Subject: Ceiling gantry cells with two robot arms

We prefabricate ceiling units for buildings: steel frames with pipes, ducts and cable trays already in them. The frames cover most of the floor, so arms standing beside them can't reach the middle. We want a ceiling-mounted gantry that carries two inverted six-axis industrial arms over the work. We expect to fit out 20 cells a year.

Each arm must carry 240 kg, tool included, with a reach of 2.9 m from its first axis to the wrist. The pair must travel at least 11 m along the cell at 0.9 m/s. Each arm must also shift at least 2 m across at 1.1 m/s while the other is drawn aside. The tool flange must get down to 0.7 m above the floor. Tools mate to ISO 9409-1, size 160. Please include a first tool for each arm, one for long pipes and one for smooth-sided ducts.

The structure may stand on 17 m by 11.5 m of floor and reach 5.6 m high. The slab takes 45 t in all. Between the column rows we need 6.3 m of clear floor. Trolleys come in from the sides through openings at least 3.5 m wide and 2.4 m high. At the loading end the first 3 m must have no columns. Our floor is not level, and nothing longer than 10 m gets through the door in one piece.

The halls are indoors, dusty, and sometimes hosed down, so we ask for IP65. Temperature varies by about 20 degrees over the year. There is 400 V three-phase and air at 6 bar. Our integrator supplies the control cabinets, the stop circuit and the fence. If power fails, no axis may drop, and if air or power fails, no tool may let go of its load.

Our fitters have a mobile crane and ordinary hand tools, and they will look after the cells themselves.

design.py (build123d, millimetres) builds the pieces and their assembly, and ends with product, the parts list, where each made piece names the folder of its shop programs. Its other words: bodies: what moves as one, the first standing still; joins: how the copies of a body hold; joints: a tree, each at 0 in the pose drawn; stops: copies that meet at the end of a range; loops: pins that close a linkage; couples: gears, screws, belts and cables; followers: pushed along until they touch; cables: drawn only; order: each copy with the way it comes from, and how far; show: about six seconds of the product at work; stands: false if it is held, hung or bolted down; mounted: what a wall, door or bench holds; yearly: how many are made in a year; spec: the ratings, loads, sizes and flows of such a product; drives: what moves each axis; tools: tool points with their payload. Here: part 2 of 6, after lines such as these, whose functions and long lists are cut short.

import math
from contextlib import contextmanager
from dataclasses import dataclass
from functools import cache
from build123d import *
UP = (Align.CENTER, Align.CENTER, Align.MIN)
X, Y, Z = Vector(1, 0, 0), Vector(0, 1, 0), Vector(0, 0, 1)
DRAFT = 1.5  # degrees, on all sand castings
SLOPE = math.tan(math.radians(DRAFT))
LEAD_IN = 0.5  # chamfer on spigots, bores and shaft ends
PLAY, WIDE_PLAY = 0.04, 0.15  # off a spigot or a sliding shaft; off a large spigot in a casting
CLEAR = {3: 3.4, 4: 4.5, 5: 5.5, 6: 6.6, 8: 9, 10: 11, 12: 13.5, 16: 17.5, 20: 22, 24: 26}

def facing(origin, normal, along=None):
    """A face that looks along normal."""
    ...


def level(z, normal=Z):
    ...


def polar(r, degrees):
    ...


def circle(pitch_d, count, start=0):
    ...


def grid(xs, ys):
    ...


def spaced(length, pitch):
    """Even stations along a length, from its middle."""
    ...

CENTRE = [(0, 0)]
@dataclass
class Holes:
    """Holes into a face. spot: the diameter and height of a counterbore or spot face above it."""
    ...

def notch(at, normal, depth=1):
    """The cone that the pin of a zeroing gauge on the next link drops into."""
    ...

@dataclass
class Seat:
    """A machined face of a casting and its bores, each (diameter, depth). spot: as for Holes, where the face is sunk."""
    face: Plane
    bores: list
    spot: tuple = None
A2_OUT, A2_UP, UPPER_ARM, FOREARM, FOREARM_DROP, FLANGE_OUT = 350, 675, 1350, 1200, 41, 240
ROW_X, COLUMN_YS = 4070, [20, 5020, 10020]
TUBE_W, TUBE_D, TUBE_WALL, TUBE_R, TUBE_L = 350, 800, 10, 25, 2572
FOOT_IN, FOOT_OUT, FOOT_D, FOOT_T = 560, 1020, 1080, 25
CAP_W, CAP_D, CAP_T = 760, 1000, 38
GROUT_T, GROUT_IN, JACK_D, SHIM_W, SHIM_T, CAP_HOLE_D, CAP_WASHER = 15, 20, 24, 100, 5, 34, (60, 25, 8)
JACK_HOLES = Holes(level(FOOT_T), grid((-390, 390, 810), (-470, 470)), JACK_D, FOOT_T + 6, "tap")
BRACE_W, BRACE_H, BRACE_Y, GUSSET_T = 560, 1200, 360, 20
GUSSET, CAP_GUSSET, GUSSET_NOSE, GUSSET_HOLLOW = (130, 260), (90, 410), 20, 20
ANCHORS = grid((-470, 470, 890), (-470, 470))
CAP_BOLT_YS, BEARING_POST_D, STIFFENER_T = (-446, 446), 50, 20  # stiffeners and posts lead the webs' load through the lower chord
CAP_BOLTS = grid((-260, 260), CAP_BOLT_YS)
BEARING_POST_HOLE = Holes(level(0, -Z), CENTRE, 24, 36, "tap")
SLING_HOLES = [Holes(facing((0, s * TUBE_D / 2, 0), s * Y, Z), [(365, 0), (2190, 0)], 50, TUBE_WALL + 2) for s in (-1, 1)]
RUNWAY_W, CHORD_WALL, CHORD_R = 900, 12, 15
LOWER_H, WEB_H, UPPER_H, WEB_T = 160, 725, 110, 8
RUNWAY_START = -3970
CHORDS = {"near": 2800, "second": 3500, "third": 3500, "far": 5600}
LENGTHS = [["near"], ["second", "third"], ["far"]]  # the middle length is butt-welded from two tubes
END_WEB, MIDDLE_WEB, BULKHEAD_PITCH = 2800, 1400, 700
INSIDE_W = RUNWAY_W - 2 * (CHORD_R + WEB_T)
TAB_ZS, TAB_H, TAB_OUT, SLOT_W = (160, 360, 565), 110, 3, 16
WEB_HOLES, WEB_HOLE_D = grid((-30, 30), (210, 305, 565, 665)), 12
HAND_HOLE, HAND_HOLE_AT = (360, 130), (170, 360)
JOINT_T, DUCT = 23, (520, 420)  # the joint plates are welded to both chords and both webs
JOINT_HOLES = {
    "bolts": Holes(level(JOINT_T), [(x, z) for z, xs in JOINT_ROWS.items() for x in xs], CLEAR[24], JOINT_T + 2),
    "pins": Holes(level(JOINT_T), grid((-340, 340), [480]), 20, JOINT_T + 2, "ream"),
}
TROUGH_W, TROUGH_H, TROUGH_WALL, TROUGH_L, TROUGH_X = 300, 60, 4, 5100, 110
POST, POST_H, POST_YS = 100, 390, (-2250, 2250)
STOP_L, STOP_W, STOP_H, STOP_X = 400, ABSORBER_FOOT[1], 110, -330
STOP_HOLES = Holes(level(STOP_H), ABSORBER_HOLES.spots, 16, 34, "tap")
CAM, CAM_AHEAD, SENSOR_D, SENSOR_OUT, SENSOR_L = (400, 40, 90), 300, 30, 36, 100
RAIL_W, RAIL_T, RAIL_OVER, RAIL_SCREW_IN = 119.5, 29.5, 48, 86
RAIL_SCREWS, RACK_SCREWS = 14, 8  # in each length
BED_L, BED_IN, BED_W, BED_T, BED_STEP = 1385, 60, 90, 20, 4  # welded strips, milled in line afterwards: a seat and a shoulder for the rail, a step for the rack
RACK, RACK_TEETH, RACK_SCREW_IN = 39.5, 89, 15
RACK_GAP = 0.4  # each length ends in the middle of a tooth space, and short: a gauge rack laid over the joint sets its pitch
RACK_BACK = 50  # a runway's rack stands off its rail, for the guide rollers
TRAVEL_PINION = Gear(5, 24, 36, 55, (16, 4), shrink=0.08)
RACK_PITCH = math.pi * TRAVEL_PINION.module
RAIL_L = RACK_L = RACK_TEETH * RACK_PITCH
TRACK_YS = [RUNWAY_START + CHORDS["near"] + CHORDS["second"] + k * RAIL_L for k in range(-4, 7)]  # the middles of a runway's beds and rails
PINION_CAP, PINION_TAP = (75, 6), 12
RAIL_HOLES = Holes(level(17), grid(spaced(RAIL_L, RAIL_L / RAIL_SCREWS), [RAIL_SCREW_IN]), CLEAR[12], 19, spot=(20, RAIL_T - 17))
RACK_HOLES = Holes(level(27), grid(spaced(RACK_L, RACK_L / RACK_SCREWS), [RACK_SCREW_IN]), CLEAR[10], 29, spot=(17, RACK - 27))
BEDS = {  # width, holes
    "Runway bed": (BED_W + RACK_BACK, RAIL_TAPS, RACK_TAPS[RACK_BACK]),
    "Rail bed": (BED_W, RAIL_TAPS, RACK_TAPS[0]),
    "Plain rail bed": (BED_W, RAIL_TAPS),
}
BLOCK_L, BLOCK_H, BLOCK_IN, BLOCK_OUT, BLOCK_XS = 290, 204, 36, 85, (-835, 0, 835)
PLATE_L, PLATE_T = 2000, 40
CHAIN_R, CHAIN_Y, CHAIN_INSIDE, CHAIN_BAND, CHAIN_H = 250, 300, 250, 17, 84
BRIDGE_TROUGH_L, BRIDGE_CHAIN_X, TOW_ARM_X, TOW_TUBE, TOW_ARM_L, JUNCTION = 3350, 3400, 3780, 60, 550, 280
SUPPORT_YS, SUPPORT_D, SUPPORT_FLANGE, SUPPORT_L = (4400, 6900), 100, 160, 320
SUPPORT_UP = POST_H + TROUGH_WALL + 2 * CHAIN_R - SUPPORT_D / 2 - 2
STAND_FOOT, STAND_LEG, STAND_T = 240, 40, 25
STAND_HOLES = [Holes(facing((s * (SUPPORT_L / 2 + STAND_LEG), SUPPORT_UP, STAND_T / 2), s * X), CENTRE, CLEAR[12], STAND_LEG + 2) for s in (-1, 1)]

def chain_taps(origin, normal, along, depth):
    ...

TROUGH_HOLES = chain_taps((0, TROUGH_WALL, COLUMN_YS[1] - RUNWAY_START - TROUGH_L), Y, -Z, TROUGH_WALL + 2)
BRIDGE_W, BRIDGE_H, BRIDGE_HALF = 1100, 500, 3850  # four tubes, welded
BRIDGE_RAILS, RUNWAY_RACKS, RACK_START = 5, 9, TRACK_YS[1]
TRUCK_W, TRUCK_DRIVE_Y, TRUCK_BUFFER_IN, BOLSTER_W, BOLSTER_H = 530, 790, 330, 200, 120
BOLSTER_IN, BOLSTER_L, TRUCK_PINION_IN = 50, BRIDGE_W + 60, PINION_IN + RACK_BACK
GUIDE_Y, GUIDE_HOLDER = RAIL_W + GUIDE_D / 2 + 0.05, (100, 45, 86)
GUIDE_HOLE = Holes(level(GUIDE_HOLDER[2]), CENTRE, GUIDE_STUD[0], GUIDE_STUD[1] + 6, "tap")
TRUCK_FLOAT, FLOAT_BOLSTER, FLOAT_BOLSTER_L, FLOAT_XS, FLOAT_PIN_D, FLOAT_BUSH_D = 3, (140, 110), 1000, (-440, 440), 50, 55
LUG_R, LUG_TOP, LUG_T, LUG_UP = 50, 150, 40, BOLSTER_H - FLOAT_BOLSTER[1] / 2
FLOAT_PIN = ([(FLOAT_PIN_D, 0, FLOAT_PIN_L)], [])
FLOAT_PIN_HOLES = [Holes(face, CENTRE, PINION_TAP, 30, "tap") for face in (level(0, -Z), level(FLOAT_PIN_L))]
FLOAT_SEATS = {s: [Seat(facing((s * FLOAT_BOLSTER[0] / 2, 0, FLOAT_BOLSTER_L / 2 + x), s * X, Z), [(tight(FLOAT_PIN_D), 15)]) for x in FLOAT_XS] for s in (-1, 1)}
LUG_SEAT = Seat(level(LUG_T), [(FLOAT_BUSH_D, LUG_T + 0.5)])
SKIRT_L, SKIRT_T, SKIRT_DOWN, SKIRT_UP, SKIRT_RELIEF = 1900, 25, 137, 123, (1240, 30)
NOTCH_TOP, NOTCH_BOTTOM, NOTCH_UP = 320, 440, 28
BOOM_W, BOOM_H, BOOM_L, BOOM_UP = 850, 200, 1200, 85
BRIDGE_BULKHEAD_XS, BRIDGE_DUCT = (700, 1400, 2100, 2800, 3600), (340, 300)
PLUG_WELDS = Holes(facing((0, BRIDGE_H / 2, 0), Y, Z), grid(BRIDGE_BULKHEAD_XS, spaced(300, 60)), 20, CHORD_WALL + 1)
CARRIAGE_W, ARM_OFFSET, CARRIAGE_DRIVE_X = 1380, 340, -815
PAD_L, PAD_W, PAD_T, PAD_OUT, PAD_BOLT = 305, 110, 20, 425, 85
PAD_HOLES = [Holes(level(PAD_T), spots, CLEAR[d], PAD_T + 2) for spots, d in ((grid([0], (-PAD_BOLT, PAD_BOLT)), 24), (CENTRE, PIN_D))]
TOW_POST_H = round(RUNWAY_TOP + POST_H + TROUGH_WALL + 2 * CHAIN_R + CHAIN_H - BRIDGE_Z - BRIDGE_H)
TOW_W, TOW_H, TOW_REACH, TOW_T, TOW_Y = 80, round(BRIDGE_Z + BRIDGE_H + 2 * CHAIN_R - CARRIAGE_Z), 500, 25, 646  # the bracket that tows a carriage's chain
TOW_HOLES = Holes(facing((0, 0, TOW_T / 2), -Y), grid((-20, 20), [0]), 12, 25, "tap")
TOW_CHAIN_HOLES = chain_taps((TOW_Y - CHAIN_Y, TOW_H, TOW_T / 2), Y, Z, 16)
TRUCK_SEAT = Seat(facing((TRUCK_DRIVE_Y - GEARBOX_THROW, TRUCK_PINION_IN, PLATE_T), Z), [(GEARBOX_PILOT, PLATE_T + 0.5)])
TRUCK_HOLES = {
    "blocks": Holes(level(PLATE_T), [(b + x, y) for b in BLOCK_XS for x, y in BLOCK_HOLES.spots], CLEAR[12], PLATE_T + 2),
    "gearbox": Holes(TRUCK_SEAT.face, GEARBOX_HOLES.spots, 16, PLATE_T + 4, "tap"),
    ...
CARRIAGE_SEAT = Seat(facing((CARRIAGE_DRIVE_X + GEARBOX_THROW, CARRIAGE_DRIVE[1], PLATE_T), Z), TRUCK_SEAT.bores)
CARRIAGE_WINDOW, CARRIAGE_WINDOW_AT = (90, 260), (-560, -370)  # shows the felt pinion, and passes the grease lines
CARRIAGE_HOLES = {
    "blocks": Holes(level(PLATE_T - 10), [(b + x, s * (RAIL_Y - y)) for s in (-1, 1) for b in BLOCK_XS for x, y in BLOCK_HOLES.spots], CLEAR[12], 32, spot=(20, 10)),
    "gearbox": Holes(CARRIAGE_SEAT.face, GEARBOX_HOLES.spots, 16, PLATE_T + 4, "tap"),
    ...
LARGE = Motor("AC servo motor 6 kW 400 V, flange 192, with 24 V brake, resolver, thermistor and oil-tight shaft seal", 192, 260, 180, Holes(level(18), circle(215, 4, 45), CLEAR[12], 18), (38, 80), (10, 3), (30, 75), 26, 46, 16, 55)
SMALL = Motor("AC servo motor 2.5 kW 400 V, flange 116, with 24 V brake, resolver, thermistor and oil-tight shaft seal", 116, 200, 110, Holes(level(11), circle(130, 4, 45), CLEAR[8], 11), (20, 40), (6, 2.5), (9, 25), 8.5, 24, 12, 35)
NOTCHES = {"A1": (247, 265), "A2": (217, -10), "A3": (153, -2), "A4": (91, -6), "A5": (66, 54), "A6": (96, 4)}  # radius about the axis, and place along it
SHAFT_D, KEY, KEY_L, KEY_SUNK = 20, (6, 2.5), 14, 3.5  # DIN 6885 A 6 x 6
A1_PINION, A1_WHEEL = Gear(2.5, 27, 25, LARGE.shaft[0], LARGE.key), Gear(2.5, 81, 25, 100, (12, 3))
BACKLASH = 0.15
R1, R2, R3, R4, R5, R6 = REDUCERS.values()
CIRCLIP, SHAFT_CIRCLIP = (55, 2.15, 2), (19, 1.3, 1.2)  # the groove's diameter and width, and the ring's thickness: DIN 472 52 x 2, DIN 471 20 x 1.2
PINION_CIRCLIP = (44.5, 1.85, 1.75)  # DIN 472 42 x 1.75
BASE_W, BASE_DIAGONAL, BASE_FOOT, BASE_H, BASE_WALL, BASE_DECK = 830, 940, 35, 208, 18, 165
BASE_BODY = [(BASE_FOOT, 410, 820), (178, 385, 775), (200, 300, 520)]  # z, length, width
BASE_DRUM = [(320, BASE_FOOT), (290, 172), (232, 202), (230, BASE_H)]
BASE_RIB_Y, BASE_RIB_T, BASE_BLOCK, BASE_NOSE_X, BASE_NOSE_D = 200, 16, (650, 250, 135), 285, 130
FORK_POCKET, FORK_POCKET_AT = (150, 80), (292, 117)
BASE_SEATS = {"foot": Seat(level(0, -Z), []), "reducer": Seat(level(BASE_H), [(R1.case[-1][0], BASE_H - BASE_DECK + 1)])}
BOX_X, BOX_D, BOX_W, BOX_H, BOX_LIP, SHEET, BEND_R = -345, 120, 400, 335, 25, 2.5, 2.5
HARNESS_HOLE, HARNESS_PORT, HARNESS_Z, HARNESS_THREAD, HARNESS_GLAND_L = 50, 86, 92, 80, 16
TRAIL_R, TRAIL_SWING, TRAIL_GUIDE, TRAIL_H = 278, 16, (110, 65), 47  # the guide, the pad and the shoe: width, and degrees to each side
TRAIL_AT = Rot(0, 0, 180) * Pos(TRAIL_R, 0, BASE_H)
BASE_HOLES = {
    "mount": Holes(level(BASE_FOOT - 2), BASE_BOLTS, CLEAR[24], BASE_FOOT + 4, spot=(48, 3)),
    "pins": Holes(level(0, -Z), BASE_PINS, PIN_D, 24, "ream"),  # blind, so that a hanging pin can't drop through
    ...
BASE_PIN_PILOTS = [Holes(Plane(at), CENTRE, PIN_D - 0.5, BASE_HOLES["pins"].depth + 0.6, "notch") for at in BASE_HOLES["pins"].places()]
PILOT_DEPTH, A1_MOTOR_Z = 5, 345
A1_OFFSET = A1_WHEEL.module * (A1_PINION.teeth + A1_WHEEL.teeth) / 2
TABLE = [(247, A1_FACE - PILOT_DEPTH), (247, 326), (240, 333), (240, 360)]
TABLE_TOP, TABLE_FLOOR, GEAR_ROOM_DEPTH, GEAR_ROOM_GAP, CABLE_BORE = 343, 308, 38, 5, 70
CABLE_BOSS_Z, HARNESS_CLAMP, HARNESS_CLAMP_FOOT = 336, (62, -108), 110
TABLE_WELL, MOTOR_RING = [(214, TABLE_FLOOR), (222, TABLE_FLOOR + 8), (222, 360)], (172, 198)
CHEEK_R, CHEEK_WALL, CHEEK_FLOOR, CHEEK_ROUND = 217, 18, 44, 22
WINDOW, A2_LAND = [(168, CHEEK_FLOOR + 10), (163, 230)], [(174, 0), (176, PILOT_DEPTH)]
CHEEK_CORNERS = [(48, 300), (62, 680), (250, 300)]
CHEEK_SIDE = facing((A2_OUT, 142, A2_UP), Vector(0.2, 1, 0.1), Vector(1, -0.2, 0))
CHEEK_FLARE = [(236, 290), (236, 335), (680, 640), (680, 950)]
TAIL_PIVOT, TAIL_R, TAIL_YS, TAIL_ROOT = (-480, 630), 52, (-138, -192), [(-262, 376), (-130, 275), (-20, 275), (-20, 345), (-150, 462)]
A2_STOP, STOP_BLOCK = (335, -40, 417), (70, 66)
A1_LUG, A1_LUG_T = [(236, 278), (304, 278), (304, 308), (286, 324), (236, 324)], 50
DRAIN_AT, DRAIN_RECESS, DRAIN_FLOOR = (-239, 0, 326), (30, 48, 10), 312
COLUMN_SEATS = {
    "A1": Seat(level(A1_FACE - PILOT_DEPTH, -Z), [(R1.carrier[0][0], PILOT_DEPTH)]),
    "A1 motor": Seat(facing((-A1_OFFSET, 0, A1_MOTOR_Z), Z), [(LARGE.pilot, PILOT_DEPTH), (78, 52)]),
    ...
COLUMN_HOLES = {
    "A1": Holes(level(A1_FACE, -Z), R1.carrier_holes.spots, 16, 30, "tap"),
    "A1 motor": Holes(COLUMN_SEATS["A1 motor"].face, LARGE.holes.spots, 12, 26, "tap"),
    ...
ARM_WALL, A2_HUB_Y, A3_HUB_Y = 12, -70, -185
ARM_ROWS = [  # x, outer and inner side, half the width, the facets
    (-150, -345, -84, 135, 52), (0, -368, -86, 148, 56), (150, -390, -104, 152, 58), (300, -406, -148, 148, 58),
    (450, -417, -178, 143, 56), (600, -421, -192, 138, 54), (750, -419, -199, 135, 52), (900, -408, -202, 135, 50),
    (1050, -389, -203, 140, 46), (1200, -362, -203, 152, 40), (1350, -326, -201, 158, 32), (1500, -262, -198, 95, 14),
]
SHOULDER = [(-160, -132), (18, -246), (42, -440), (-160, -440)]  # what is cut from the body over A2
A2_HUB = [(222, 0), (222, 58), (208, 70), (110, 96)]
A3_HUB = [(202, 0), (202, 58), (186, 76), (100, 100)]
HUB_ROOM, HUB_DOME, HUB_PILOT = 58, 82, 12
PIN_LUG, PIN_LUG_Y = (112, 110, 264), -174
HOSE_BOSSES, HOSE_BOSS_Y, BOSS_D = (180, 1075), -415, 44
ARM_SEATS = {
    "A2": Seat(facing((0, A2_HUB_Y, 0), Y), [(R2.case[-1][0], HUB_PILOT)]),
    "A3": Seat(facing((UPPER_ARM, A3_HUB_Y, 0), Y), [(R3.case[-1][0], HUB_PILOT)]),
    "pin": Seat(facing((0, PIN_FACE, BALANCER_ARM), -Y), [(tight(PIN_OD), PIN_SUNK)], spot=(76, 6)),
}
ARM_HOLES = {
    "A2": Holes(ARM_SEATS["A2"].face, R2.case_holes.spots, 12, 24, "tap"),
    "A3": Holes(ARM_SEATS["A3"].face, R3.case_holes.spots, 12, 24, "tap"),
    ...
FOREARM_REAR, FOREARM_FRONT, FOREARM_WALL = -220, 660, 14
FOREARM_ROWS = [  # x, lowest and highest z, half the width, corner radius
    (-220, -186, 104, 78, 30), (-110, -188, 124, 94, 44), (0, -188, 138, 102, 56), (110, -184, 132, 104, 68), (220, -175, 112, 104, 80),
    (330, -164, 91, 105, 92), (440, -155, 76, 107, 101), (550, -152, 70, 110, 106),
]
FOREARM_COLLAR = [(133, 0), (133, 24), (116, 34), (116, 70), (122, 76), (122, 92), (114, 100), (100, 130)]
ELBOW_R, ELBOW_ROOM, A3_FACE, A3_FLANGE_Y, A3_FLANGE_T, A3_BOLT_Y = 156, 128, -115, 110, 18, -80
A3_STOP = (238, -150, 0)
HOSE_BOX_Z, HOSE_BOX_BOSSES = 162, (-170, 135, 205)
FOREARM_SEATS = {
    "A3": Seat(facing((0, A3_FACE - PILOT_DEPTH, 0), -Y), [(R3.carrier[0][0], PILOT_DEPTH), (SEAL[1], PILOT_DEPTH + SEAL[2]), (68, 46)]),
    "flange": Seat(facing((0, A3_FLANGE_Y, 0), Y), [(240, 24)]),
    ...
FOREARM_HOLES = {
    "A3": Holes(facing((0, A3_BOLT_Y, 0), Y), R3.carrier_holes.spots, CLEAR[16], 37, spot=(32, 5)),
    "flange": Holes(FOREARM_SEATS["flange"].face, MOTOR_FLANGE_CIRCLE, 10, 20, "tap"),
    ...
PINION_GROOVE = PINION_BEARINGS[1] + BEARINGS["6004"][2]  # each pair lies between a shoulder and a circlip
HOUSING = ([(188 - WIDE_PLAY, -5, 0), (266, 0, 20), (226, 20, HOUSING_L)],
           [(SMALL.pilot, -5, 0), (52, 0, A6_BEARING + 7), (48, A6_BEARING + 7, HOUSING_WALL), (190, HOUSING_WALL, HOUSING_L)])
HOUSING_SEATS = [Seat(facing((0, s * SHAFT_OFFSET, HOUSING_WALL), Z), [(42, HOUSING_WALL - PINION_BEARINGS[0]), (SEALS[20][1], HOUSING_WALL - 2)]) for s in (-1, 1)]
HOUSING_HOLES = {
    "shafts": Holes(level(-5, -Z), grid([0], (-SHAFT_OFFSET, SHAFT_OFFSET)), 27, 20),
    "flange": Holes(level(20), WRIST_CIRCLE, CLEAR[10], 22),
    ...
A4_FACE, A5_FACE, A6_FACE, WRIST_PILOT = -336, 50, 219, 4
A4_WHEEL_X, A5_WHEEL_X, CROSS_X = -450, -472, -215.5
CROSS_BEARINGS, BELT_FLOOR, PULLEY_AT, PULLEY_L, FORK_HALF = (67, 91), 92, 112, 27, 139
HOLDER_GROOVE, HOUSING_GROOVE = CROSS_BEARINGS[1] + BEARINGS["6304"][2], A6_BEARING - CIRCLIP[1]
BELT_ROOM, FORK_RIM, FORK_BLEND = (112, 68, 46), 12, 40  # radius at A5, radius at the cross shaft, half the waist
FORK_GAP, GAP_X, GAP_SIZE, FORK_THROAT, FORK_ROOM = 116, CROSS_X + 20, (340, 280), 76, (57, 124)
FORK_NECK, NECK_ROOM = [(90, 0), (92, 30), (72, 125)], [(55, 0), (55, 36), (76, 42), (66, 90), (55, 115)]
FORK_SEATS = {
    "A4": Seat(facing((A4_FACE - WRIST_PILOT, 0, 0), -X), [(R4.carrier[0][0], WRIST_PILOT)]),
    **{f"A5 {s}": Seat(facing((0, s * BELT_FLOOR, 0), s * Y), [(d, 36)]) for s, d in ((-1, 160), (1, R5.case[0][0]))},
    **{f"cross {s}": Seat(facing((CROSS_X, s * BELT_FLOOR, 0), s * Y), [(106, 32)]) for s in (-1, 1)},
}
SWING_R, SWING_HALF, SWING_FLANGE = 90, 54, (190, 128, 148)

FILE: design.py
SWING_ROWS = [(0, -64, 64, 50, 20), (62, -62, 62, 50, 30), (132, -72, 72, 51, 44)]
SWING_SEATS = {
    "A5": Seat(facing((0, SWING_HALF, 0), Y), [(R5.carrier[0][0], WRIST_PILOT)]),
    "bearing": Seat(facing((0, -SWING_HALF, 0), -Y), [(95, 20), (86, 86)]),
    "A6": Seat(facing((SWING_FLANGE[2], 0, 0), X), [(R6.case[-1][0], 5), (73, 74), (72, 95), (60, 120)]),  # the bored neck passes the mitre gear, and is the shoulder of the 6306
}
SWING_HOLES = {
    "A5": Holes(facing((0, A5_FACE, 0), Y), R5.carrier_holes.spots, 10, 22, "tap"),
    "A6": Holes(SWING_SEATS["A6"].face, R6.case_holes.spots, 8, 23, "tap"),
    **{name: Holes(level(s * (SWING_R - 3), s * Z), CENTRE, 16, 49, "tap", spot=(26, 4)) for name, s in (("oil", -1), ("drain", 1))},
    "notch": notch((NOTCHES["A5"][0], -NOTCHES["A5"][1], 0), -Y),
}
DOWEL = (10, 24)
# Beside a spigot or a round dowel stands a diamond dowel: its two lands clock the piece, and take up 0.14 each way in the distance
DIAMOND_LAND, DIAMOND_WAIST = 2, 7
TOOL_FLANGE = ([(200, -25, 0)], [(140, -25, -21), (60, -21, -8), (100, -8, 0)])  # ISO 9409-1-160-11-M12
TOOL_FLANGE_HOLES = {
    "carrier": Holes(level(-11), R6.carrier_holes.spots, CLEAR[10], 12, spot=(17, 11)),
    "tool": Holes(level(0), circle(160, 12)[1:], 12, 29, "tap"),
    "pin": Holes(level(0), circle(160, 1), DOWEL[0], 27, "ream"),
    "notch": notch((0, NOTCHES["A6"][0], TOOL_FLANGE[0][0][1]), -Z),
}

# Harness: each axis's power lead (with brake) and resolver lead (with thermistor), and where they lie about its middle, up to A1 and beyond it
RESOLVER_D, MEDIA_D = 7, 14
LEADS = {axis: ((LARGE if axis < 4 else SMALL).lead, RESOLVER_D) for axis in range(1, 7)}
HARNESS_LAY = {axis: (polar(22, angle), polar(26, angle + 30)) for axis, angle in zip(LEADS, (0, 120, 240, 60, 180, 300))}
BRANCH_LAY = {1: ((6, 0), (-7, 0)), 2: ((-6, 0), (7, 0)), 3: ((11, 0), (13, 13)), 4: ((0, 14), (-13, 13)), 5: ((-7, 0), (-13, -13)), 6: ((0, -14), (13, -13))}
MEDIA_LAY = (-22, 0)

# Hose package
HOSE_D, WRIST_HOSE_D, CLAMP_FOOT, WRIST_CLAMP_FOOT = 62, 70, 50, 80
HOSE_BOX = [(310, -45), (310, 380), (-340, 380), (-540, 235), (-540, 70), (-340, -45)]
HOSE_BOX_H, HOSE_BOX_R, HOSE_BOX_RIM, HOSE_BOX_WALL, HOSE_BOX_DRAFT, HOSE_PLATE_T = 112, 30, 16, 3.3, 4, 6
HOSE_BOX_SCREWS = grid((-280, 240), (-53, 388)) + [(-548, 152)]
HOSE_BOX_FRONT = facing((HOSE_BOX[0][0], 0, 0), X.rotate(Axis.Y, -HOSE_BOX_DRAFT))
GUIDE_THREAD, GLAND_THREAD = 80, 50
HOSE_OUTLET, HOSE_INLET = (Holes(HOSE_BOX_FRONT, [(y, 55)], thread + 0.5, 5) for y, thread in ((28, GUIDE_THREAD), (308, GLAND_THREAD)))
CONDUIT, CONDUIT_IN, CONDUIT_L, PROTECTORS = Rot(HOSE_BOX_DRAFT, 0, 0), 470, 720, (60, 380, 690)
GUIDE_IN = 18  # the return spring's seat behind the box's front
WASHER_FREE, WASHER_FITTED = 1.5, 1.3  # under gland and guide
ELBOW_CLAMP, ELBOW_TAB = (280, -110), (80, 130)
HOSE_RING = ([(265, -25, -1)], [(200.1, -25, -1)])
HOSE_RING_HOLES = {
    "post": Holes(facing((0, 131.5, -13), Y), CENTRE, 12, 21, "tap", spot=(42, 2)),
    **{f"set {a}": Holes(facing((*polar(132.5, a), -13), Vector(polar(1, a)), Z), CENTRE, 8, 36, "tap") for a in (210, 330)},
}
HOSE_POST_L, HOSE_TURN = 68, {"left": 20, "right": 19}
HOSE_POST = ([(12, -18, -4), (9.4, -4, 0), (24, 0, HOSE_POST_L)], [])
HOSE_POST_HOLE = Holes(level(HOSE_POST_L), CENTRE, 12, 18, "tap")

# Tools: z points out of the flange
CHANGER_D, MASTER_T, ADAPTER_T, DISC_T = 200, 42, 30, 18
DISC_Z = MASTER_T + ADAPTER_T
MASTER_HOLES = Holes(level(22), circle(160, 6, 30), CLEAR[12], 22, spot=(20, MASTER_T - 22))
ADAPTER_HOLES = Holes(level(ADAPTER_T), circle(160, 8, 22.5), 10, 20, "tap")
MASTER_DOWEL = Holes(level(0, -Z), TOOL_FLANGE_HOLES["pin"].spots, DOWEL[0] + 0.02, 14)
ADAPTER_DOWEL = Holes(level(ADAPTER_T), circle(160, 1, 90), DOWEL[0] + 0.02, 14)
CHANGER_PINS, CHANGER_PIN_D, ADAPTER_BORE = circle(130, 2), 14, 94
TOOL_DISC = ([(ADAPTER_BORE - PLAY, -5, 0), (CHANGER_D, 0, DISC_T)], [(20, -5, DISC_T)])
DISC_HOLES = {
    "changer": Holes(level(7), ADAPTER_HOLES.spots, CLEAR[10], 9, spot=(17, DISC_T - 7)),
    "tool": Holes(level(DISC_T), grid((-56, -25, 25, 56), [0]), 8, DISC_T + 8, "tap"),
    "dowel": Holes(level(DISC_T), ADAPTER_DOWEL.spots, DOWEL[0], DISC_T + 2, "ream"),
    "tool dowels": Holes(level(DISC_T), circle(170, 2), DOWEL[0], DISC_T + 2, "ream"),
}
BAR, BAR_L, BAR_GROOVE, BAR_CORE, COLLAR_X, COLLAR = 64, 1540, (8, 9, 15), 30, 645, (92, 20)
GRIPPERS = [(745, -1), (-540, -1), (-735, 1)]  # along the bar, and the side that each points to
BAR_HOLES = {
    "disc": Holes(level(BAR), DISC_HOLES["tool"].spots, CLEAR[8], BAR + 2),
    "dowels": Holes(level(0, -Z), DISC_HOLES["tool dowels"].spots, DOWEL[0] + 0.02, 19, "ream"),
    "grippers": Holes(facing((0, BAR / 2, BAR / 2), Y), [(x + dx, 0) for x, _ in GRIPPERS for dx in (-12, 12)], CLEAR[8], BAR + 2),
}
COLLAR_HOLE = Holes(facing((0, COLLAR[0] / 2, COLLAR[1] / 2), Y), CENTRE, 8, 17, "tap")
GRIPPER, FINGER, GRIP_STROKE = (50, 70, 62), (36, 14, 78), 22
GRIPPER_HOLES = Holes(level(0, -Z), grid((-12, 12), [0]), 8, 20, "tap")
FRAME_BAR, SPAR_XS, SPAR_Y, CROSS_BAR_L, CROSS_BAR_XS = 30, (-345, -40), 75, 200, (-118, -328)
CROSS_BAR_HOLES = Holes(facing((0, FRAME_BAR / 2, 0), Y, Z), grid((-80, 80), [0]), 16, FRAME_BAR + 4, "tap")
PLUNGER_L, PLUNGER_OUT, CUP_D, CUP_H = 300, (140, 92), 60, 43
EJECTOR = (70, 56, 30)


# ================================ Sketches and features ================================

def half_section(points):
    """A sketch through (radius, z) points, to revolve about z."""
    with BuildSketch(Plane.XZ) as sketch:
        Polygon(*points, align=None)
    return sketch.sketch


def corners(steps):
    return [(d / 2, z) for d, *ends in steps for z in ends]


def turned_outline(outside, inside=(), lead_in=LEAD_IN):
    """The (radius, z) corners of a stepped round piece, with a lead-in on each outer edge."""
    points = corners(outside) + (corners(inside)[::-1] or [(0, outside[-1][2]), (0, outside[0][1])])
    out = []
    for before, here, after in zip(points[-1:] + points, points, points[1:] + points[:1]):
        a, b = Vector(here) - Vector(before), Vector(after) - Vector(here)
        if here[0] and a.cross(b).Z > 0:
            out += [tuple(Vector(here) + way.normalized() * lead_in)[:2] for way in (-a, b)]
        else:
            out.append(here)
    return out


def stepped(outside, inside=(), lead_in=LEAD_IN):
    return half_section(turned_outline(outside, inside, lead_in))


def drum(face, points):
    """A solid of revolution through (radius, depth) points behind a face."""
    with BuildPart() as solid:
        revolve(half_section([(0, -points[-1][1]), *[(r, -z) for r, z in points[::-1]], (0, -points[0][1])]), Axis.Z)
    return face.location * solid.part


def rounded(face, width, height, r, at=(0, 0)):
    with BuildSketch(face) as sketch:
        with Locations(at):
            RectangleRounded(width, height, r)
    return sketch.sketch


def roof(face, size=1200):
    """All that lies beyond a face which has draft to both sides of its x axis."""
    with BuildPart() as solid:
        with BuildSketch(Plane.YZ):
            Polygon((0, 0), (size, -size * SLOPE), (size, size), (-size, size), (-size, -size * SLOPE), align=None)
        extrude(amount=size, both=True)
    return face.location * solid.part


def link_section(x, parting, low, high, half, r, facet=0):
    """A link's outline across x: low to high along the parting, half to each side of it, with draft."""
    lean = SLOPE * (half - facet)
    side = [(high - lean, half - facet), (high - lean - facet, half), (low + lean + facet, half), (low + lean, half - facet)] if facet else [(high - lean, half), (low + lean, half)]
    with BuildSketch(facing((x, 0, 0), X, parting)) as sketch:
        Polygon((high, 0), *side, (low, 0), *[(u, -v) for u, v in side[::-1]], align=None)
        fillet([v for v in sketch.vertices() if abs(v.Y) > 1], r)
    return sketch.sketch


def plugs(face, spots, d, depth):
    """Cylinders that reach into a face; a negative depth stands on it."""
    return [Solid.make_cylinder(d / 2, abs(depth), Plane(face.location * Pos(x, y, min(0, -depth)))) for x, y in spots]


def sink(face, spots, d, depth):
    add(plugs(face, spots, d, depth), mode=Mode.SUBTRACT)


def relieve(d, length, z=0):
    """Takes a length of a round piece down to a diameter."""
    extrude(Pos(0, 0, z) * Face(Wire.make_circle(d / 2 + 1), [Wire.make_circle(d / 2)]), length, dir=Z, mode=Mode.SUBTRACT)


def drill(*patterns):
    cuts = [cut for holes in patterns if holes.kind != "notch" for cut in plugs(holes.face, holes.spots, holes.d, holes.depth)]
    cuts += [cut for holes in patterns if holes.spot for cut in plugs(holes.face, holes.spots, holes.spot[0], -holes.spot[1])]
    cuts += [drum(holes.face, [(holes.d / 2, -1), (holes.d / 2, holes.depth), (holes.d / 50, holes.depth + 0.29 * holes.d)]) for holes in patterns if holes.kind == "notch"]
    if cuts:
        add(cuts, mode=Mode.SUBTRACT)


def circlip_groove(z):
    sink(level(z), CENTRE, CIRCLIP[0], -CIRCLIP[1])


def bore(*seats):
    cuts = []
    for seat in (seat for seat in seats if seat.bores):
        r = seat.bores[0][0] / 2
        steps = corners((d, top, floor) for (d, floor), top in zip(seat.bores, [LEAD_IN] + [floor for _, floor in seat.bores]))
        sunk = corners([(seat.spot[0], -seat.spot[1], 0)]) if seat.spot else []
        cuts.append(drum(seat.face, [*sunk, (r + LEAD_IN, 0), *steps]))
    add(cuts, mode=Mode.SUBTRACT)


def key_outline(d, z, length=KEY_L, width=KEY[0]):
    """A round-ended key on the floor of its seat, on the +x side of a shaft."""
    with BuildSketch(facing((d / 2 - KEY_SUNK, 0, z), X, Z)) as sketch:
        SlotOverall(length, width)
    return sketch.sketch


def keyway(d, key, z0, z1):
    with Locations((0, 0, z0)):
        Box(d / 2 + key[1] + 0.3, key[0], z1 - z0, align=(Align.MIN, Align.CENTER, Align.MIN), mode=Mode.SUBTRACT)


def hexagon(z, across):
    with BuildSketch(level(z)) as sketch:
        RegularPolygon(across / 2, 6, major_radius=False)
    return sketch.sketch


def tooth_half_angle(module, teeth, r):
    """Degrees from a 20 degree involute tooth's middle to its flank at radius r."""
    pitch_r, pressure = module * teeth / 2, math.radians(20)
    here = math.acos(min(1, pitch_r * math.cos(pressure) / r))
    return math.degrees((math.pi * module / 2 - BACKLASH) / 2 / pitch_r + math.tan(pressure) - pressure - math.tan(here) + here)


def tangent(point, centre, r, side):
    """Where a line from a point touches a circle."""
    away = Vector(point) - Vector(centre)
    return tuple(Vector(centre) + away.normalized().rotate(Axis.Z, side * math.degrees(math.acos(r / away.length))) * r)[:2]


def turned(steps, *holes):
    with BuildPart() as piece:
        revolve(stepped(*steps), Axis.Z)
        drill(*holes)
    return piece.part


def tube(width, height, wall, r, length, *holes):
    with BuildPart() as piece:
        with BuildSketch():
            RectangleRounded(width, height, r)
            RectangleRounded(width - 2 * wall, height - 2 * wall, r - wall, mode=Mode.SUBTRACT)
        extrude(amount=length)
        drill(*holes)
    return piece.part


# ================================ Gantry ================================

def chord_start(name):
    names = list(CHORDS)
    return RUNWAY_START + sum(CHORDS[n] for n in names[:names.index(name)])


def chord_span(name):
    """Where a chord's tube begins, and its length: short of the joint plates."""
    first, *_, last = next(names for names in LENGTHS if name in names) * 2
    return chord_start(name) + JOINT_T * (name == first), CHORDS[name] - JOINT_T * ((name == first) + (name == last))


def on_chord(name, ys):
    return [y for y in ys if 0 < y - chord_start(name) <= CHORDS[name]]


def post_holes(name):
    """Where the bearing posts pass through a lower chord."""
    return [Holes(facing((0, s * LOWER_H / 2, y - chord_span(name)[0]), s * Y), CAP_BOLTS, BEARING_POST_D, CHORD_WALL + 2) for y in on_chord(name, COLUMN_YS) for s in (-1, 1)]


def track_holes(height, edge, length, rails, racks, back=0):
    """Where the beds' tapped holes run on through a tube, for a rail whose edge lies at x = edge and the rack behind it. Each run is (its middle, its number of lengths)."""
    patterns = []
    for d, inset, each, (middle, count) in ((12, RAIL_SCREW_IN, RAIL_SCREWS, rails), (10, RAIL_W + back + RACK_SCREW_IN, RACK_SCREWS, racks)):
        stations = [middle + z for z in spaced(count * RAIL_L, RAIL_L / each) if 0 < middle + z < length]
        patterns.append(Holes(facing((edge - math.copysign(inset, edge), height / 2, 0), Y, Z), grid(stations, [0]), d, CHORD_WALL + 4, "tap"))
    return patterns


def chord_holes(name, side):
    start, length = chord_span(name)
    beds = (TRACK_YS[0] + TRACK_YS[-1]) / 2 - start, len(TRACK_YS)
    return track_holes(UPPER_H, side * (RUNWAY_W / 2 + RAIL_OVER), length, beds, beds, RACK_BACK)


def bridge_holes(side, row):
    chain = [chain_taps((side * (BRIDGE_W / 4 - CHAIN_Y), -BRIDGE_H / 2, BRIDGE_CHAIN_X), -Y, Z, CHORD_WALL + 2)] * (row > 0)
    return track_holes(BRIDGE_H, -side * row * (BRIDGE_W / 4 + RAIL_OVER), BRIDGE_HALF, (0, BRIDGE_RAILS), (0, BRIDGE_RAILS * (row > 0))) + chain + [PLUG_WELDS]


HANDS, ROWS = {-1: "left", 1: "right"}, {-1: "front", 1: "rear"}
TUBES = {  # width, height, wall, corner radius, length, holes
    "Column tube": (TUBE_W, TUBE_D, TUBE_WALL, TUBE_R, TUBE_L, *SLING_HOLES),
    **{f"Lower chord {name}": (RUNWAY_W, LOWER_H, CHORD_WALL, CHORD_R, chord_span(name)[1], *post_holes(name)) for name in CHORDS},
    **{f"Upper chord {name} {hand}": (RUNWAY_W, UPPER_H, CHORD_WALL, CHORD_R, chord_span(name)[1], *chord_holes(name, side))
       for name in CHORDS for side, hand in HANDS.items()},
    **{f"Bridge tube {ROWS[row]} {hand}": (BRIDGE_W / 2, BRIDGE_H, CHORD_WALL, TUBE_R, BRIDGE_HALF, *bridge_holes(side, row))
       for row in ROWS for side, hand in HANDS.items()},
    "Bolster": (BOLSTER_W, BOLSTER_H, 14, 20, BOLSTER_L),
    "Floating bolster": (*FLOAT_BOLSTER, 14, 20, FLOAT_BOLSTER_L),
    "Tow post": (TOW_TUBE, TOW_TUBE, 5, 10, TOW_POST_H),
    "Tow arm": (TOW_TUBE, TOW_TUBE, 5, 10, TOW_ARM_L, chain_taps((0, -TOW_TUBE / 2, ROW_X + TROUGH_X - TOW_ARM_X), -Y, X, 7)),  # tows a runway's chain
    "Service boom": (BOOM_W, BOOM_H, 6, 12, BOOM_L),
    "Trough post": (POST, POST, 5, 10, POST_H, Holes(facing((POST / 2, 0, POST / 2), X), CENTRE, 8, 7)),
}


def make_tube(name):
    return tube(*TUBES[name])


def make_foot_plate():
    with BuildPart() as plate:
        extrude(rounded(Plane.XY, FOOT_IN + FOOT_OUT, FOOT_D, 10, ((FOOT_OUT - FOOT_IN) / 2, 0)), FOOT_T)
        sink(level(FOOT_T), ANCHORS, 40, FOOT_T)
        drill(JACK_HOLES)
    return plate.part


CAP_HOLES = Holes(level(0, -Z), CAP_BOLTS, CAP_HOLE_D, CAP_T + 2)


def make_cap_plate():
    with BuildPart() as plate:
        extrude(rounded(Plane.XY, CAP_W, CAP_D, 10), CAP_T)
        drill(CAP_HOLES)
    return plate.part


def make_cap_shim():
    with BuildPart() as shim:
        with BuildSketch():
            RectangleRounded(SHIM_W, SHIM_W, 5)
            SlotCenterPoint((SHIM_W / 2, 0), (0, 0), CLEAR[24], mode=Mode.SUBTRACT)  # slides in round its bolt
        extrude(amount=SHIM_T)
    return shim.part


def gusset(width, height):
    with BuildPart() as plate:
        with BuildSketch():
            Polygon((0, 0), (width, 0), (width, GUSSET_NOSE), (GUSSET_NOSE, height), (0, height), align=None)
        extrude(amount=GUSSET_T)
    return plate.part


def make_brace():
    return gusset(BRACE_W, BRACE_H)


def make_foot_gusset():
    width, height = GUSSET
    with BuildPart() as plate:
        with BuildSketch():
            with BuildLine():
                Polyline((GUSSET_NOSE, height), (0, height), (0, 0), (width, 0), (width, GUSSET_NOSE))
                SagittaArc((width, GUSSET_NOSE), (GUSSET_NOSE, height), GUSSET_HOLLOW)
            make_face()
        extrude(amount=GUSSET_T)
    return plate.part


def make_cap_gusset():
    return gusset(*CAP_GUSSET)


def web(length, joints):
    """joints: how many of its ends stop at a joint plate; the first has a hand hole."""
    with BuildPart() as plate:
        with BuildSketch():
            with Locations((JOINT_T * (joints > 0) - length / 2, 0)):
                Rectangle(length - joints * JOINT_T, WEB_H, align=(Align.MIN, Align.MIN))
            with Locations(*grid(spaced(length, BULKHEAD_PITCH), [0])):
                with Locations(*grid([0], TAB_ZS)):
                    Rectangle(SLOT_W, TAB_H + 10, mode=Mode.SUBTRACT)  # plug-welded to the bulkhead's tabs
                with Locations(*WEB_HOLES):
                    Circle(WEB_HOLE_D / 2, mode=Mode.SUBTRACT)
            if joints:
                with Locations((HAND_HOLE_AT[0] - length / 2, HAND_HOLE_AT[1])):
                    RectangleRounded(HAND_HOLE[1], HAND_HOLE[0], 40, mode=Mode.SUBTRACT)
        extrude(amount=WEB_T)
    return plate.part


def make_end_web():
    return web(END_WEB, 1)


def make_near_web():
    return web(END_WEB, 2)


def make_middle_web():
    return web(MIDDLE_WEB, 0)


def duct():
    with Locations((0, WEB_H / 2)):
        RectangleRounded(*DUCT, 100, mode=Mode.SUBTRACT)


def make_bulkhead():
    with BuildPart() as plate:
        with BuildSketch():
            Rectangle(INSIDE_W, WEB_H, align=(Align.CENTER, Align.MIN))
            with Locations(*grid([0], TAB_ZS)):
                Rectangle(INSIDE_W + 2 * TAB_OUT, TAB_H)
            duct()
        extrude(amount=WEB_T)
    return plate.part


def make_bridge_bulkhead():
    with BuildPart() as plate:
        with BuildSketch() as outline:
            Rectangle(BRIDGE_W / 2 - 2 * CHORD_WALL, BRIDGE_H - 2 * CHORD_WALL)
            chamfer(outline.vertices(), TUBE_R)
            RectangleRounded(*BRIDGE_DUCT, 80, mode=Mode.SUBTRACT)
        extrude(amount=WEB_T)
    return plate.part


def make_bearing_stiffener():
    with BuildPart() as plate:
        with BuildSketch():
            Rectangle(INSIDE_W, WEB_H, align=(Align.CENTER, Align.MIN))
            duct()
        extrude(amount=STIFFENER_T)
    return plate.part


def make_bearing_post():
    with BuildPart() as post:
        Cylinder(BEARING_POST_D / 2, LOWER_H, align=UP)
        drill(BEARING_POST_HOLE)
    return post.part


def make_joint_plate():
    with BuildPart() as plate:
        with BuildSketch():
            with Locations((0, -LOWER_H)):
                RectangleRounded(RUNWAY_W, LOWER_H + WEB_H + UPPER_H, CHORD_R, align=(Align.CENTER, Align.MIN))
            duct()
        extrude(amount=JOINT_T)
        drill(*JOINT_HOLES.values())
    return plate.part


def channel(length, *holes):
    with BuildPart() as trough:
        with BuildSketch():
            Rectangle(TROUGH_W, TROUGH_H, align=(Align.CENTER, Align.MIN))
            with Locations((0, TROUGH_WALL)):
                Rectangle(TROUGH_W - 2 * TROUGH_WALL, TROUGH_H, align=(Align.CENTER, Align.MIN), mode=Mode.SUBTRACT)
        extrude(amount=length)
        drill(*holes)
    return trough.part


def make_chain_trough():
    return channel(TROUGH_L, TROUGH_HOLES)


def make_bridge_trough():
    return channel(BRIDGE_TROUGH_L)


def make_roller_stand():
    inner, outer, top = SUPPORT_L / 2, SUPPORT_L / 2 + STAND_LEG, SUPPORT_UP + STAND_T
    half = [(STAND_FOOT / 2, 0), (STAND_FOOT / 2, POST_H - 140), (outer, POST_H - 60), (outer, top), (inner, top), (inner, POST_H)]
    with BuildPart() as stand:
        with BuildSketch():
            Polygon(*half, *[(-x, y) for x, y in half[::-1]], align=None)
        extrude(amount=STAND_T)
        drill(*STAND_HOLES)
    return stand.part


def make_end_stop():
    with BuildPart() as stop:
        with Locations((STOP_X, 0)):
            Box(STOP_L, STOP_W, STOP_H, align=UP)
        drill(STOP_HOLES)
    return stop.part


def make_switch_cam():
    with BuildPart() as cam:
        Box(*CAM, align=UP)
    return cam.part


def make_bed(name):
    """Placed like its rail: the rail's edge on y = 0, its seat on z = 0."""
    width, *holes = BEDS[name]
    back = BED_IN + width
    with BuildPart() as bed:
        with BuildSketch(Plane.YZ):
            Polygon((BED_IN, -BED_T), (back, -BED_T), (back, BED_STEP), (RAIL_W, BED_STEP), (RAIL_W, 0), (BED_IN, 0), align=None)
        extrude(amount=BED_L / 2, both=True)
        drill(*holes)
    return bed.part


def make_rail():
    with BuildPart() as rail:
        Box(RAIL_L, RAIL_W, RAIL_T, align=(Align.CENTER, Align.MIN, Align.MIN))
        drill(RAIL_HOLES)
    return rail.part


def make_rack():
    m, flank = TRAVEL_PINION.module, math.tan(math.radians(20))
    half = (RACK_PITCH / 2 + BACKLASH) / 2
    with BuildPart() as rack:
        with BuildSketch():
            Rectangle(RACK_L - RACK_GAP, RACK, align=(Align.CENTER, Align.MIN))
            with Locations(*grid(spaced(RACK_L + RACK_PITCH, RACK_PITCH), [RACK - m])):
                Polygon(*[(s * (half + y * flank), y) for s, y in ((-1, -1.25 * m), (1, -1.25 * m), (1, m), (-1, m))], align=None, mode=Mode.SUBTRACT)
        extrude(amount=RACK)
        drill(RACK_HOLES)
    return rack.part


def make_truck_plate():
    with BuildPart() as plate:
        extrude(rounded(Plane.XY, PLATE_L, TRUCK_W, 10, (0, TRUCK_W / 2 - BLOCK_OUT)), PLATE_T)
        bore(TRUCK_SEAT)
        drill(*TRUCK_HOLES.values())
    return plate.part


def make_guide_holder():
    with BuildPart() as holder:
        Box(*GUIDE_HOLDER, align=UP)
        drill(GUIDE_HOLE)
    return holder.part


def make_floating_bolster():
    with BuildPart() as bolster:
        add(make_tube("Floating bolster"))
        bore(*FLOAT_SEATS[-1], *FLOAT_SEATS[1])
    return bolster.part

def make_float_lug():
    left, right = (-LUG_TOP / 2, LUG_UP), (LUG_TOP / 2, LUG_UP)
    ends = tangent(left, (0, 0), LUG_R, 1), tangent(right, (0, 0), LUG_R, -1)
    with BuildPart() as lug:
        with BuildSketch():
            with BuildLine():
                Polyline(ends[0], left, right, ends[1])
                ThreePointArc(ends[1], (0, -LUG_R), ends[0])
            make_face()
        extrude(amount=LUG_T)
        bore(LUG_SEAT)
    return lug.part


def make_float_pin():
    return turned(FLOAT_PIN, *FLOAT_PIN_HOLES)


def make_truck_skirt():
    with BuildPart() as plate:
        with BuildSketch():
            with Locations((0, -SKIRT_DOWN)):
                Rectangle(SKIRT_L, SKIRT_DOWN + SKIRT_UP, align=(Align.CENTER, Align.MIN))
            with Locations(*grid(BLOCK_XS, [0])):
                Polygon((-NOTCH_BOTTOM / 2, -SKIRT_DOWN), (NOTCH_BOTTOM / 2, -SKIRT_DOWN), (NOTCH_TOP / 2, NOTCH_UP), (-NOTCH_TOP / 2, NOTCH_UP), align=None, mode=Mode.SUBTRACT)
            with Locations((0, SKIRT_UP)):
                Rectangle(*SKIRT_RELIEF, align=(Align.CENTER, Align.MAX), mode=Mode.SUBTRACT)
        extrude(amount=SKIRT_T)
    return plate.part


def make_carriage_plate():
    with BuildPart() as plate:
        extrude(rounded(Plane.XY, PLATE_L, CARRIAGE_W, 10), PLATE_T)
        extrude(rounded(Plane.XY, *CARRIAGE_WINDOW, 20, CARRIAGE_WINDOW_AT), PLATE_T, mode=Mode.SUBTRACT)
        bore(CARRIAGE_SEAT)
        drill(*CARRIAGE_HOLES.values())
    return plate.part


def make_mounting_pad():
    with BuildPart() as pad:
        extrude(rounded(Plane.XY, PAD_W, PAD_L, 10), PAD_T)
        drill(*PAD_HOLES)
    return pad.part


def make_tow_bracket():
    half, under = TOW_W / 2, TOW_H - 60
    with BuildPart() as bracket:
        with BuildSketch() as outline:
            Polygon((-half, 0), (half, 0), (half, under), (TOW_REACH, under), (TOW_REACH, TOW_H), (-half, TOW_H), align=None)
            fillet(outline.vertices().sort_by_distance((half, under, 0))[0], 30)
        extrude(amount=TOW_T)
        drill(TOW_HOLES, TOW_CHAIN_HOLES)
    return bracket.part


def gear_outline(gear, play=0):
    """With play, the socket that the teeth slide in."""
    m, teeth = gear.module, gear.teeth
    root, tip = m * (teeth / 2 - 1.25), m * (teeth / 2 + (1.25 if play else 1))
    start = max(root, m * teeth / 2 * math.cos(math.radians(20)))
    flank = [(r, tooth_half_angle(m, teeth, r) + math.degrees(play / 2 / r)) for r in (start, (start + tip) / 2, tip)]
    flare = math.degrees(0.5 * (start - root) / root)  # the hob's fillet
    foot, pitch, edges = flank[0][1] + flare, 360 / teeth, []
    blend = [(root, foot), (root + 0.3 * (start - root), foot - 0.6 * flare), flank[0]]
    for at in (k * pitch for k in range(teeth)):
        for side in (-1, 1):
            edges.append(Edge.make_three_point_arc(*[polar(r, at + side * half) for r, half in flank]))
            if start > root:
                edges.append(Edge.make_three_point_arc(*[polar(r, at + side * half) for r, half in blend]))
        edges.append(Edge.make_three_point_arc(*[polar(tip, at + side * flank[-1][1]) for side in (-1, 0, 1)]))
        edges.append(Edge.make_line(polar(root, at + foot), polar(root, at + pitch - foot)))
    return Face(Wire.combine(edges)[0])


def spur_gear(gear):
    with BuildPart() as wheel:
        extrude(gear_outline(gear), gear.width, dir=Z)
        bore(*[Seat(face, [(gear.bore, gear.width / 2)]) for face in (level(0, -Z), level(gear.width))])
        keyway(gear.shaft, gear.key, 0, gear.width)
    return wheel.part


def gear_blank(gear):
    return [(gear.module * (gear.teeth + 2), 0, gear.width)], [(gear.bore, 0, gear.width)]


def make_travel_pinion():
    return spur_gear(TRAVEL_PINION)


def make_pinion_cap():
    with BuildPart() as cap:
        Cylinder(PINION_CAP[0] / 2, PINION_CAP[1], align=UP)
        sink(level(PINION_CAP[1]), CENTRE, CLEAR[PINION_TAP], PINION_CAP[1])
    return cap.part


# ================================ Arm: castings ================================

def trail_arc(width, half_angle, beyond=0, grow=0):
    """A length of the trailing stop's track round A1, with its middle on the origin. beyond: how far its ends lie past the angle."""
    apex = -TRAIL_R - (beyond + grow) / math.sin(math.radians(half_angle))
    with BuildSketch() as arc:
        with Locations((-TRAIL_R, 0)):
            Circle(TRAIL_R + width / 2 + grow)
            Circle(TRAIL_R - width / 2 - grow, mode=Mode.SUBTRACT)
        with Locations((apex, 0)):
            Polygon((0, 0), *[polar(2 * TRAIL_R, a) for a in (-half_angle, 0, half_angle)], align=None, mode=Mode.INTERSECT)
        fillet([v for v in arc.vertices() if abs(v.Y) > 1], max(1, 10 + grow))
    return arc.sketch


@cache
def base_skin():
    with BuildPart() as skin:
        with BuildSketch() as foot:
            Rectangle(BASE_W, BASE_W)
            Rectangle(BASE_DIAGONAL, BASE_DIAGONAL, rotation=45, mode=Mode.INTERSECT)
            fillet(foot.vertices(), 60)
        extrude(amount=BASE_FOOT, taper=2 * DRAFT)
        loft([rounded(level(z), length, width, 30) for z, length, width in BASE_BODY], ruled=True)
        add(drum(level(0, -Z), BASE_DRUM))
        extrude(rounded(level(BASE_FOOT), *BASE_BLOCK[:2], 20), BASE_BLOCK[2], taper=2 * DRAFT)
        with Locations((BASE_NOSE_X, 0, BASE_FOOT)):
            Cone(BASE_NOSE_D / 2 + 5, BASE_NOSE_D / 2 - 5, BASE_H - BASE_FOOT, align=UP)
        extrude(TRAIL_AT * Pos(0, 0, BASE_FOOT - BASE_H) * trail_arc(*TRAIL_GUIDE, grow=5), BASE_H - BASE_FOOT, taper=DRAFT)
    return skin.part


@cache
def base_room():
    """The hollow under the deck, parted by two ribs, the pockets for a lift truck's forks, and the harness's way in."""
    _, length, width = BASE_BODY[0]
    with BuildPart() as room:
        loft([rounded(level(0), length - 2 * BASE_WALL + 6, width - 2 * BASE_WALL + 8, 20), rounded(level(BASE_DECK), BASE_BODY[1][1] - 2 * BASE_WALL, BASE_BODY[1][2] - 2 * BASE_WALL + 4, 20)])
        add(drum(level(0, -Z), [(BASE_DRUM[0][0] - BASE_WALL + 6, 0), (BASE_DRUM[1][0] - BASE_WALL, BASE_DECK)]))
        extrude(TRAIL_AT * Pos(0, 0, -BASE_H) * trail_arc(*TRAIL_GUIDE, grow=2 - BASE_WALL), BASE_DECK)
        with Locations(*grid([0], (-BASE_RIB_Y, BASE_RIB_Y))):
            Box(BASE_W, BASE_RIB_T, 2 * BASE_H, mode=Mode.SUBTRACT)
        for side in (-1, 1):
            extrude(rounded(Plane.YZ, *FORK_POCKET, 18, (side * FORK_POCKET_AT[0], FORK_POCKET_AT[1])), BASE_W / 2, both=True)
        add(plugs(facing((BOX_X, 0, HARNESS_Z), -X), CENTRE, HARNESS_PORT, 80))
        add(base_skin(), mode=Mode.INTERSECT)
    return room.part


def make_base():
    with BuildPart() as base:
        add(base_skin())
        add(base_room(), mode=Mode.SUBTRACT)
        bore(*BASE_SEATS.values())
        drill(*BASE_HOLES.values(), *BASE_PIN_PILOTS)
    return base.part


def cheek(wall=0, floor=0):
    """The shoulder that carries A2, or with a wall the room inside it."""
    rear_foot, rear, front = [(x + wall * way, z) for (x, z), way in zip(CHEEK_CORNERS, (1, 1, -1.5))]
    hub, r = (A2_OUT, A2_UP), CHEEK_R - wall
    with BuildPart() as solid:
        with BuildSketch(Plane.XZ.offset(-floor)) as outline:
            with BuildLine():
                Polyline(tangent(rear, hub, r, -1), rear, rear_foot, front, tangent(front, hub, r, 1))
                ThreePointArc(tangent(front, hub, r, 1), (A2_OUT, A2_UP + r), tangent(rear, hub, r, -1))
            make_face()
            fillet(outline.vertices().sort_by_distance((*rear, 0))[0], 120)
        extrude(amount=-260, taper=2 * DRAFT)
        split(bisect_by=CHEEK_SIDE.offset(-wall), keep=Keep.BOTTOM)
        add(drum(level(0, -Z), [(radius - wall, z + wall) for radius, z in CHEEK_FLARE]), mode=Mode.INTERSECT)
        if wall:
            split(bisect_by=level(TABLE_FLOOR), keep=Keep.TOP)
        else:
            side = solid.faces().filter_by(CHEEK_SIDE)[0]
            fillet([edge for edge in side.edges() if edge.bounding_box().max.Z > A2_UP - 80], CHEEK_ROUND)
    return solid.part


def tail_outline(y):
    under, over = tangent(TAIL_ROOT[0], TAIL_PIVOT, TAIL_R, -1), tangent(TAIL_ROOT[-1], TAIL_PIVOT, TAIL_R, 1)
    with BuildSketch(Plane.XZ.offset(-y)) as outline:
        with BuildLine():
            Polyline(under, *TAIL_ROOT, over)
            ThreePointArc(over, (TAIL_PIVOT[0] - TAIL_R, TAIL_PIVOT[1]), under)
        make_face()
    return outline.sketch


@cache
def column_skin():
    with BuildPart() as skin:
        add(drum(level(0, -Z), TABLE))
        add(roof(level(TABLE_TOP)), mode=Mode.SUBTRACT)
        add(drum(level(0, -Z), TABLE_WELL), mode=Mode.SUBTRACT)
        seat, height = COLUMN_SEATS["A1 motor"].face, A1_MOTOR_Z - TABLE_FLOOR
        add(plugs(seat, CENTRE, MOTOR_RING[1], height) + plugs(seat, LARGE.holes.spots, 30, height))
        sink(seat, CENTRE, MOTOR_RING[0], height)
        add(plugs(level(CABLE_BOSS_Z), CENTRE, CABLE_BORE + 20, CABLE_BOSS_Z - TABLE_FLOOR))
        add(cheek())
        extrude(tail_outline(TAIL_YS[0]), TAIL_YS[0] - TAIL_YS[1], taper=DRAFT)  # carries the counterbalance
        add(drum(COLUMN_SEATS["pin"].face, [(40, -4), (44, 30)]))
        extrude(rounded(Plane.XZ, STOP_BLOCK[0] + 2, STOP_BLOCK[1], 14, A2_STOP[::2]), 78, taper=DRAFT)
        add(drum(COLUMN_SEATS["A2"].face, A2_LAND))
        with BuildSketch(Plane.XZ):
            Polygon(*A1_LUG, align=None)
        extrude(amount=A1_LUG_T / 2, both=True, taper=DRAFT)
    return skin.part


@cache
def column_room():
    with BuildPart() as room:
        add(cheek(CHEEK_WALL, CHEEK_FLOOR))
        add(drum(facing((A2_OUT, 0, A2_UP), -Y), WINDOW))
        add(drum(level(0, -Z), [(CABLE_BORE / 2 - 3, z) for z in (TABLE[0][1], A1_MOTOR_Z)]))
    return room.part


def gear_room(shrink=0):
    with BuildSketch(COLUMN_SEATS["A1"].face) as outline:
        for x, gear in ((0, A1_WHEEL), (-A1_OFFSET, A1_PINION)):
            with Locations((x, 0)):
                Circle(gear.module * (gear.teeth / 2 + 1) + GEAR_ROOM_GAP - shrink)
    return outline.sketch


def drain_recess(shrink=0):
    length, width, r = DRAIN_RECESS
    return rounded(level(DRAIN_FLOOR), length - 2 * shrink, width - 2 * shrink, r - shrink, (DRAIN_AT[0] - length / 2, 0))


def make_rotating_column():
    with BuildPart() as column:
        add(column_skin())
        add(column_room(), mode=Mode.SUBTRACT)
        extrude(gear_room(), -GEAR_ROOM_DEPTH, mode=Mode.SUBTRACT)
        extrude(drain_recess(), TABLE_TOP - DRAIN_FLOOR, mode=Mode.SUBTRACT)
        bore(*COLUMN_SEATS.values())
        drill(*COLUMN_HOLES.values())
    return column.part


def boss(face, length):
    """A round boss on the parting, with stock on its face."""
    with BuildPart() as solid:
        add(drum(face, [(BOSS_D / 2, -4), (BOSS_D / 2 + 4, length)]))
        add(roof(face.offset(3)), mode=Mode.SUBTRACT)
    return solid.part


def shoulder_relief():
    with BuildPart() as relief:
        with BuildSketch():
            Polygon(*SHOULDER[::-1], align=None)
        extrude(amount=170, taper=-2 * DRAFT, both=True)
    return relief.part


@cache
def upper_arm_skin():
    with BuildPart() as skin:
        loft([link_section(x, Y, outer, inner, half, 14, facet) for x, outer, inner, half, facet in ARM_ROWS])
        add(shoulder_relief(), mode=Mode.SUBTRACT)
        for seat, hub in (("A2", A2_HUB), ("A3", A3_HUB)):
            add(drum(ARM_SEATS[seat].face, hub))
        with BuildPart() as lug:
            extrude(rounded(Plane.XY, *PIN_LUG[:2], 14, (0, PIN_LUG_Y)), PIN_LUG[2], taper=DRAFT)
            fillet(lug.edges().group_by(Axis.Z)[-1], 6)
        for x in HOSE_BOSSES:
            add(boss(facing((x, HOSE_BOSS_Y, 0), -Y), 38))
    return skin.part


@cache
def upper_arm_room():
    with BuildPart() as room:
        loft([link_section(x, Y, outer + ARM_WALL, inner - ARM_WALL, half - ARM_WALL, 8, facet - 7) for x, outer, inner, half, facet in ARM_ROWS])
        add(Pos(ARM_WALL, 8) * shoulder_relief(), mode=Mode.SUBTRACT)
        with Locations((-60, 0, 0)):
            Box(UPPER_ARM + 135, 1000, 1000, align=(Align.MIN, Align.CENTER, Align.CENTER), mode=Mode.INTERSECT)
        for seat in (ARM_SEATS["A2"], ARM_SEATS["A3"]):
            r = seat.bores[0][0] / 2
            add(drum(seat.face, [(r - 4, 0), (r - 4, HUB_PILOT - 1), (r + 3, HUB_PILOT - 1), (r + 2, HUB_ROOM), (100, HUB_DOME)]))
    return room.part


def make_upper_arm():
    with BuildPart() as arm:
        add(upper_arm_skin())
        add(upper_arm_room(), mode=Mode.SUBTRACT)
        bore(*ARM_SEATS.values())
        drill(*ARM_HOLES.values())
    return arm.part


def barrel(x, r, low, high):
    """A barrel along y, with draft to both sides of y = 0."""
    return drum(facing((x, 0, 0), -Y), [(r + low * SLOPE, low), (r, 0), (r - high * SLOPE, high)])


@cache
def forearm_skin():
    with BuildPart() as skin:
        loft([link_section(x, Z, low, high, half, r) for x, low, high, half, r in FOREARM_ROWS])
        add(drum(FOREARM_SEATS["wrist"].face, FOREARM_COLLAR))
        add(barrel(0, ELBOW_R, A3_FACE - PILOT_DEPTH, A3_FLANGE_Y))
        extrude(rounded(Plane.XZ.offset(80), STOP_BLOCK[1], STOP_BLOCK[0] + 3.5, 14, A3_STOP[::2]), 102, taper=DRAFT)
        for x in HOSE_BOX_BOSSES:
            add(boss(facing((x, 0, HOSE_BOX_Z), Z), 64))
    return skin.part


@cache
def forearm_room():
    w = FOREARM_WALL
    with BuildPart() as room:
        loft([link_section(x, Z, low + w, high - w, half - w, r - w) for x, low, high, half, r in FOREARM_ROWS])
        split(bisect_by=Plane.YZ.offset(FOREARM_REAR + 25))
        for face in (facing((0, A3_BOLT_Y + 4, 0), Y), facing((0, A3_FLANGE_Y - 32, 0), -Y)):
            add(drum(face, [(ELBOW_R - 6, 0), (ELBOW_R - 6, 40)]), mode=Mode.SUBTRACT)  # thick walls under the bolt circles
        add(barrel(0, ELBOW_ROOM, A3_BOLT_Y + 4, A3_FLANGE_Y - 23))
        add(drum(FOREARM_SEATS["wrist"].face, [(98, 21), (98, 90), (90, 125)]))
    return room.part


def make_forearm():
    with BuildPart() as arm:
        add(forearm_skin())
        add(forearm_room(), mode=Mode.SUBTRACT)
        bore(*FOREARM_SEATS.values())
        drill(*FOREARM_HOLES.values())
    return arm.part


def make_wrist_housing():
    with BuildPart() as housing:
        revolve(stepped(*HOUSING), Axis.Z)
        circlip_groove(HOUSING_GROOVE)
        bore(*HOUSING_SEATS)
        sink(level(PINION_GROOVE), HOUSING_HOLES["shafts"].spots, PINION_CIRCLIP[0], -PINION_CIRCLIP[1])
        drill(*HOUSING_HOLES.values())
    return housing.part


def belt_outline(face, grow=0):
    """The waisted outline of a cheek's belt room, grown all round."""
    front, rear, waist = (size + grow for size in BELT_ROOM)
    with BuildSketch(face) as outline:
        Circle(front)
        with Locations((CROSS_X, 0)):
            Circle(rear)
            Rectangle(-CROSS_X, 2 * waist, align=(Align.MIN, Align.CENTER))
        fillet([v for v in outline.vertices() if abs(abs(v.Y) - waist) < 0.01], FORK_BLEND - grow)
    return outline.sketch


@cache
def fork_skin():
    with BuildPart() as skin:
        loft([belt_outline(Plane.XZ.offset(y), FORK_RIM + (FORK_HALF - abs(y)) * SLOPE) for y in (-FORK_HALF, 0, FORK_HALF)], ruled=True)
        add(drum(FORK_SEATS["A4"].face, FORK_NECK))
    return skin.part


@cache
def fork_gap():
    with BuildPart() as gap:
        with BuildSketch(Plane.XZ), Locations((GAP_X, 0)):
            Rectangle(*GAP_SIZE, align=(Align.MIN, Align.CENTER))
        extrude(amount=FORK_GAP / 2, both=True, taper=DRAFT)
        with Locations(facing((CROSS_X, 0, 0), Y)):
            Cylinder(FORK_THROAT, FORK_GAP, mode=Mode.SUBTRACT)
    return gap.part
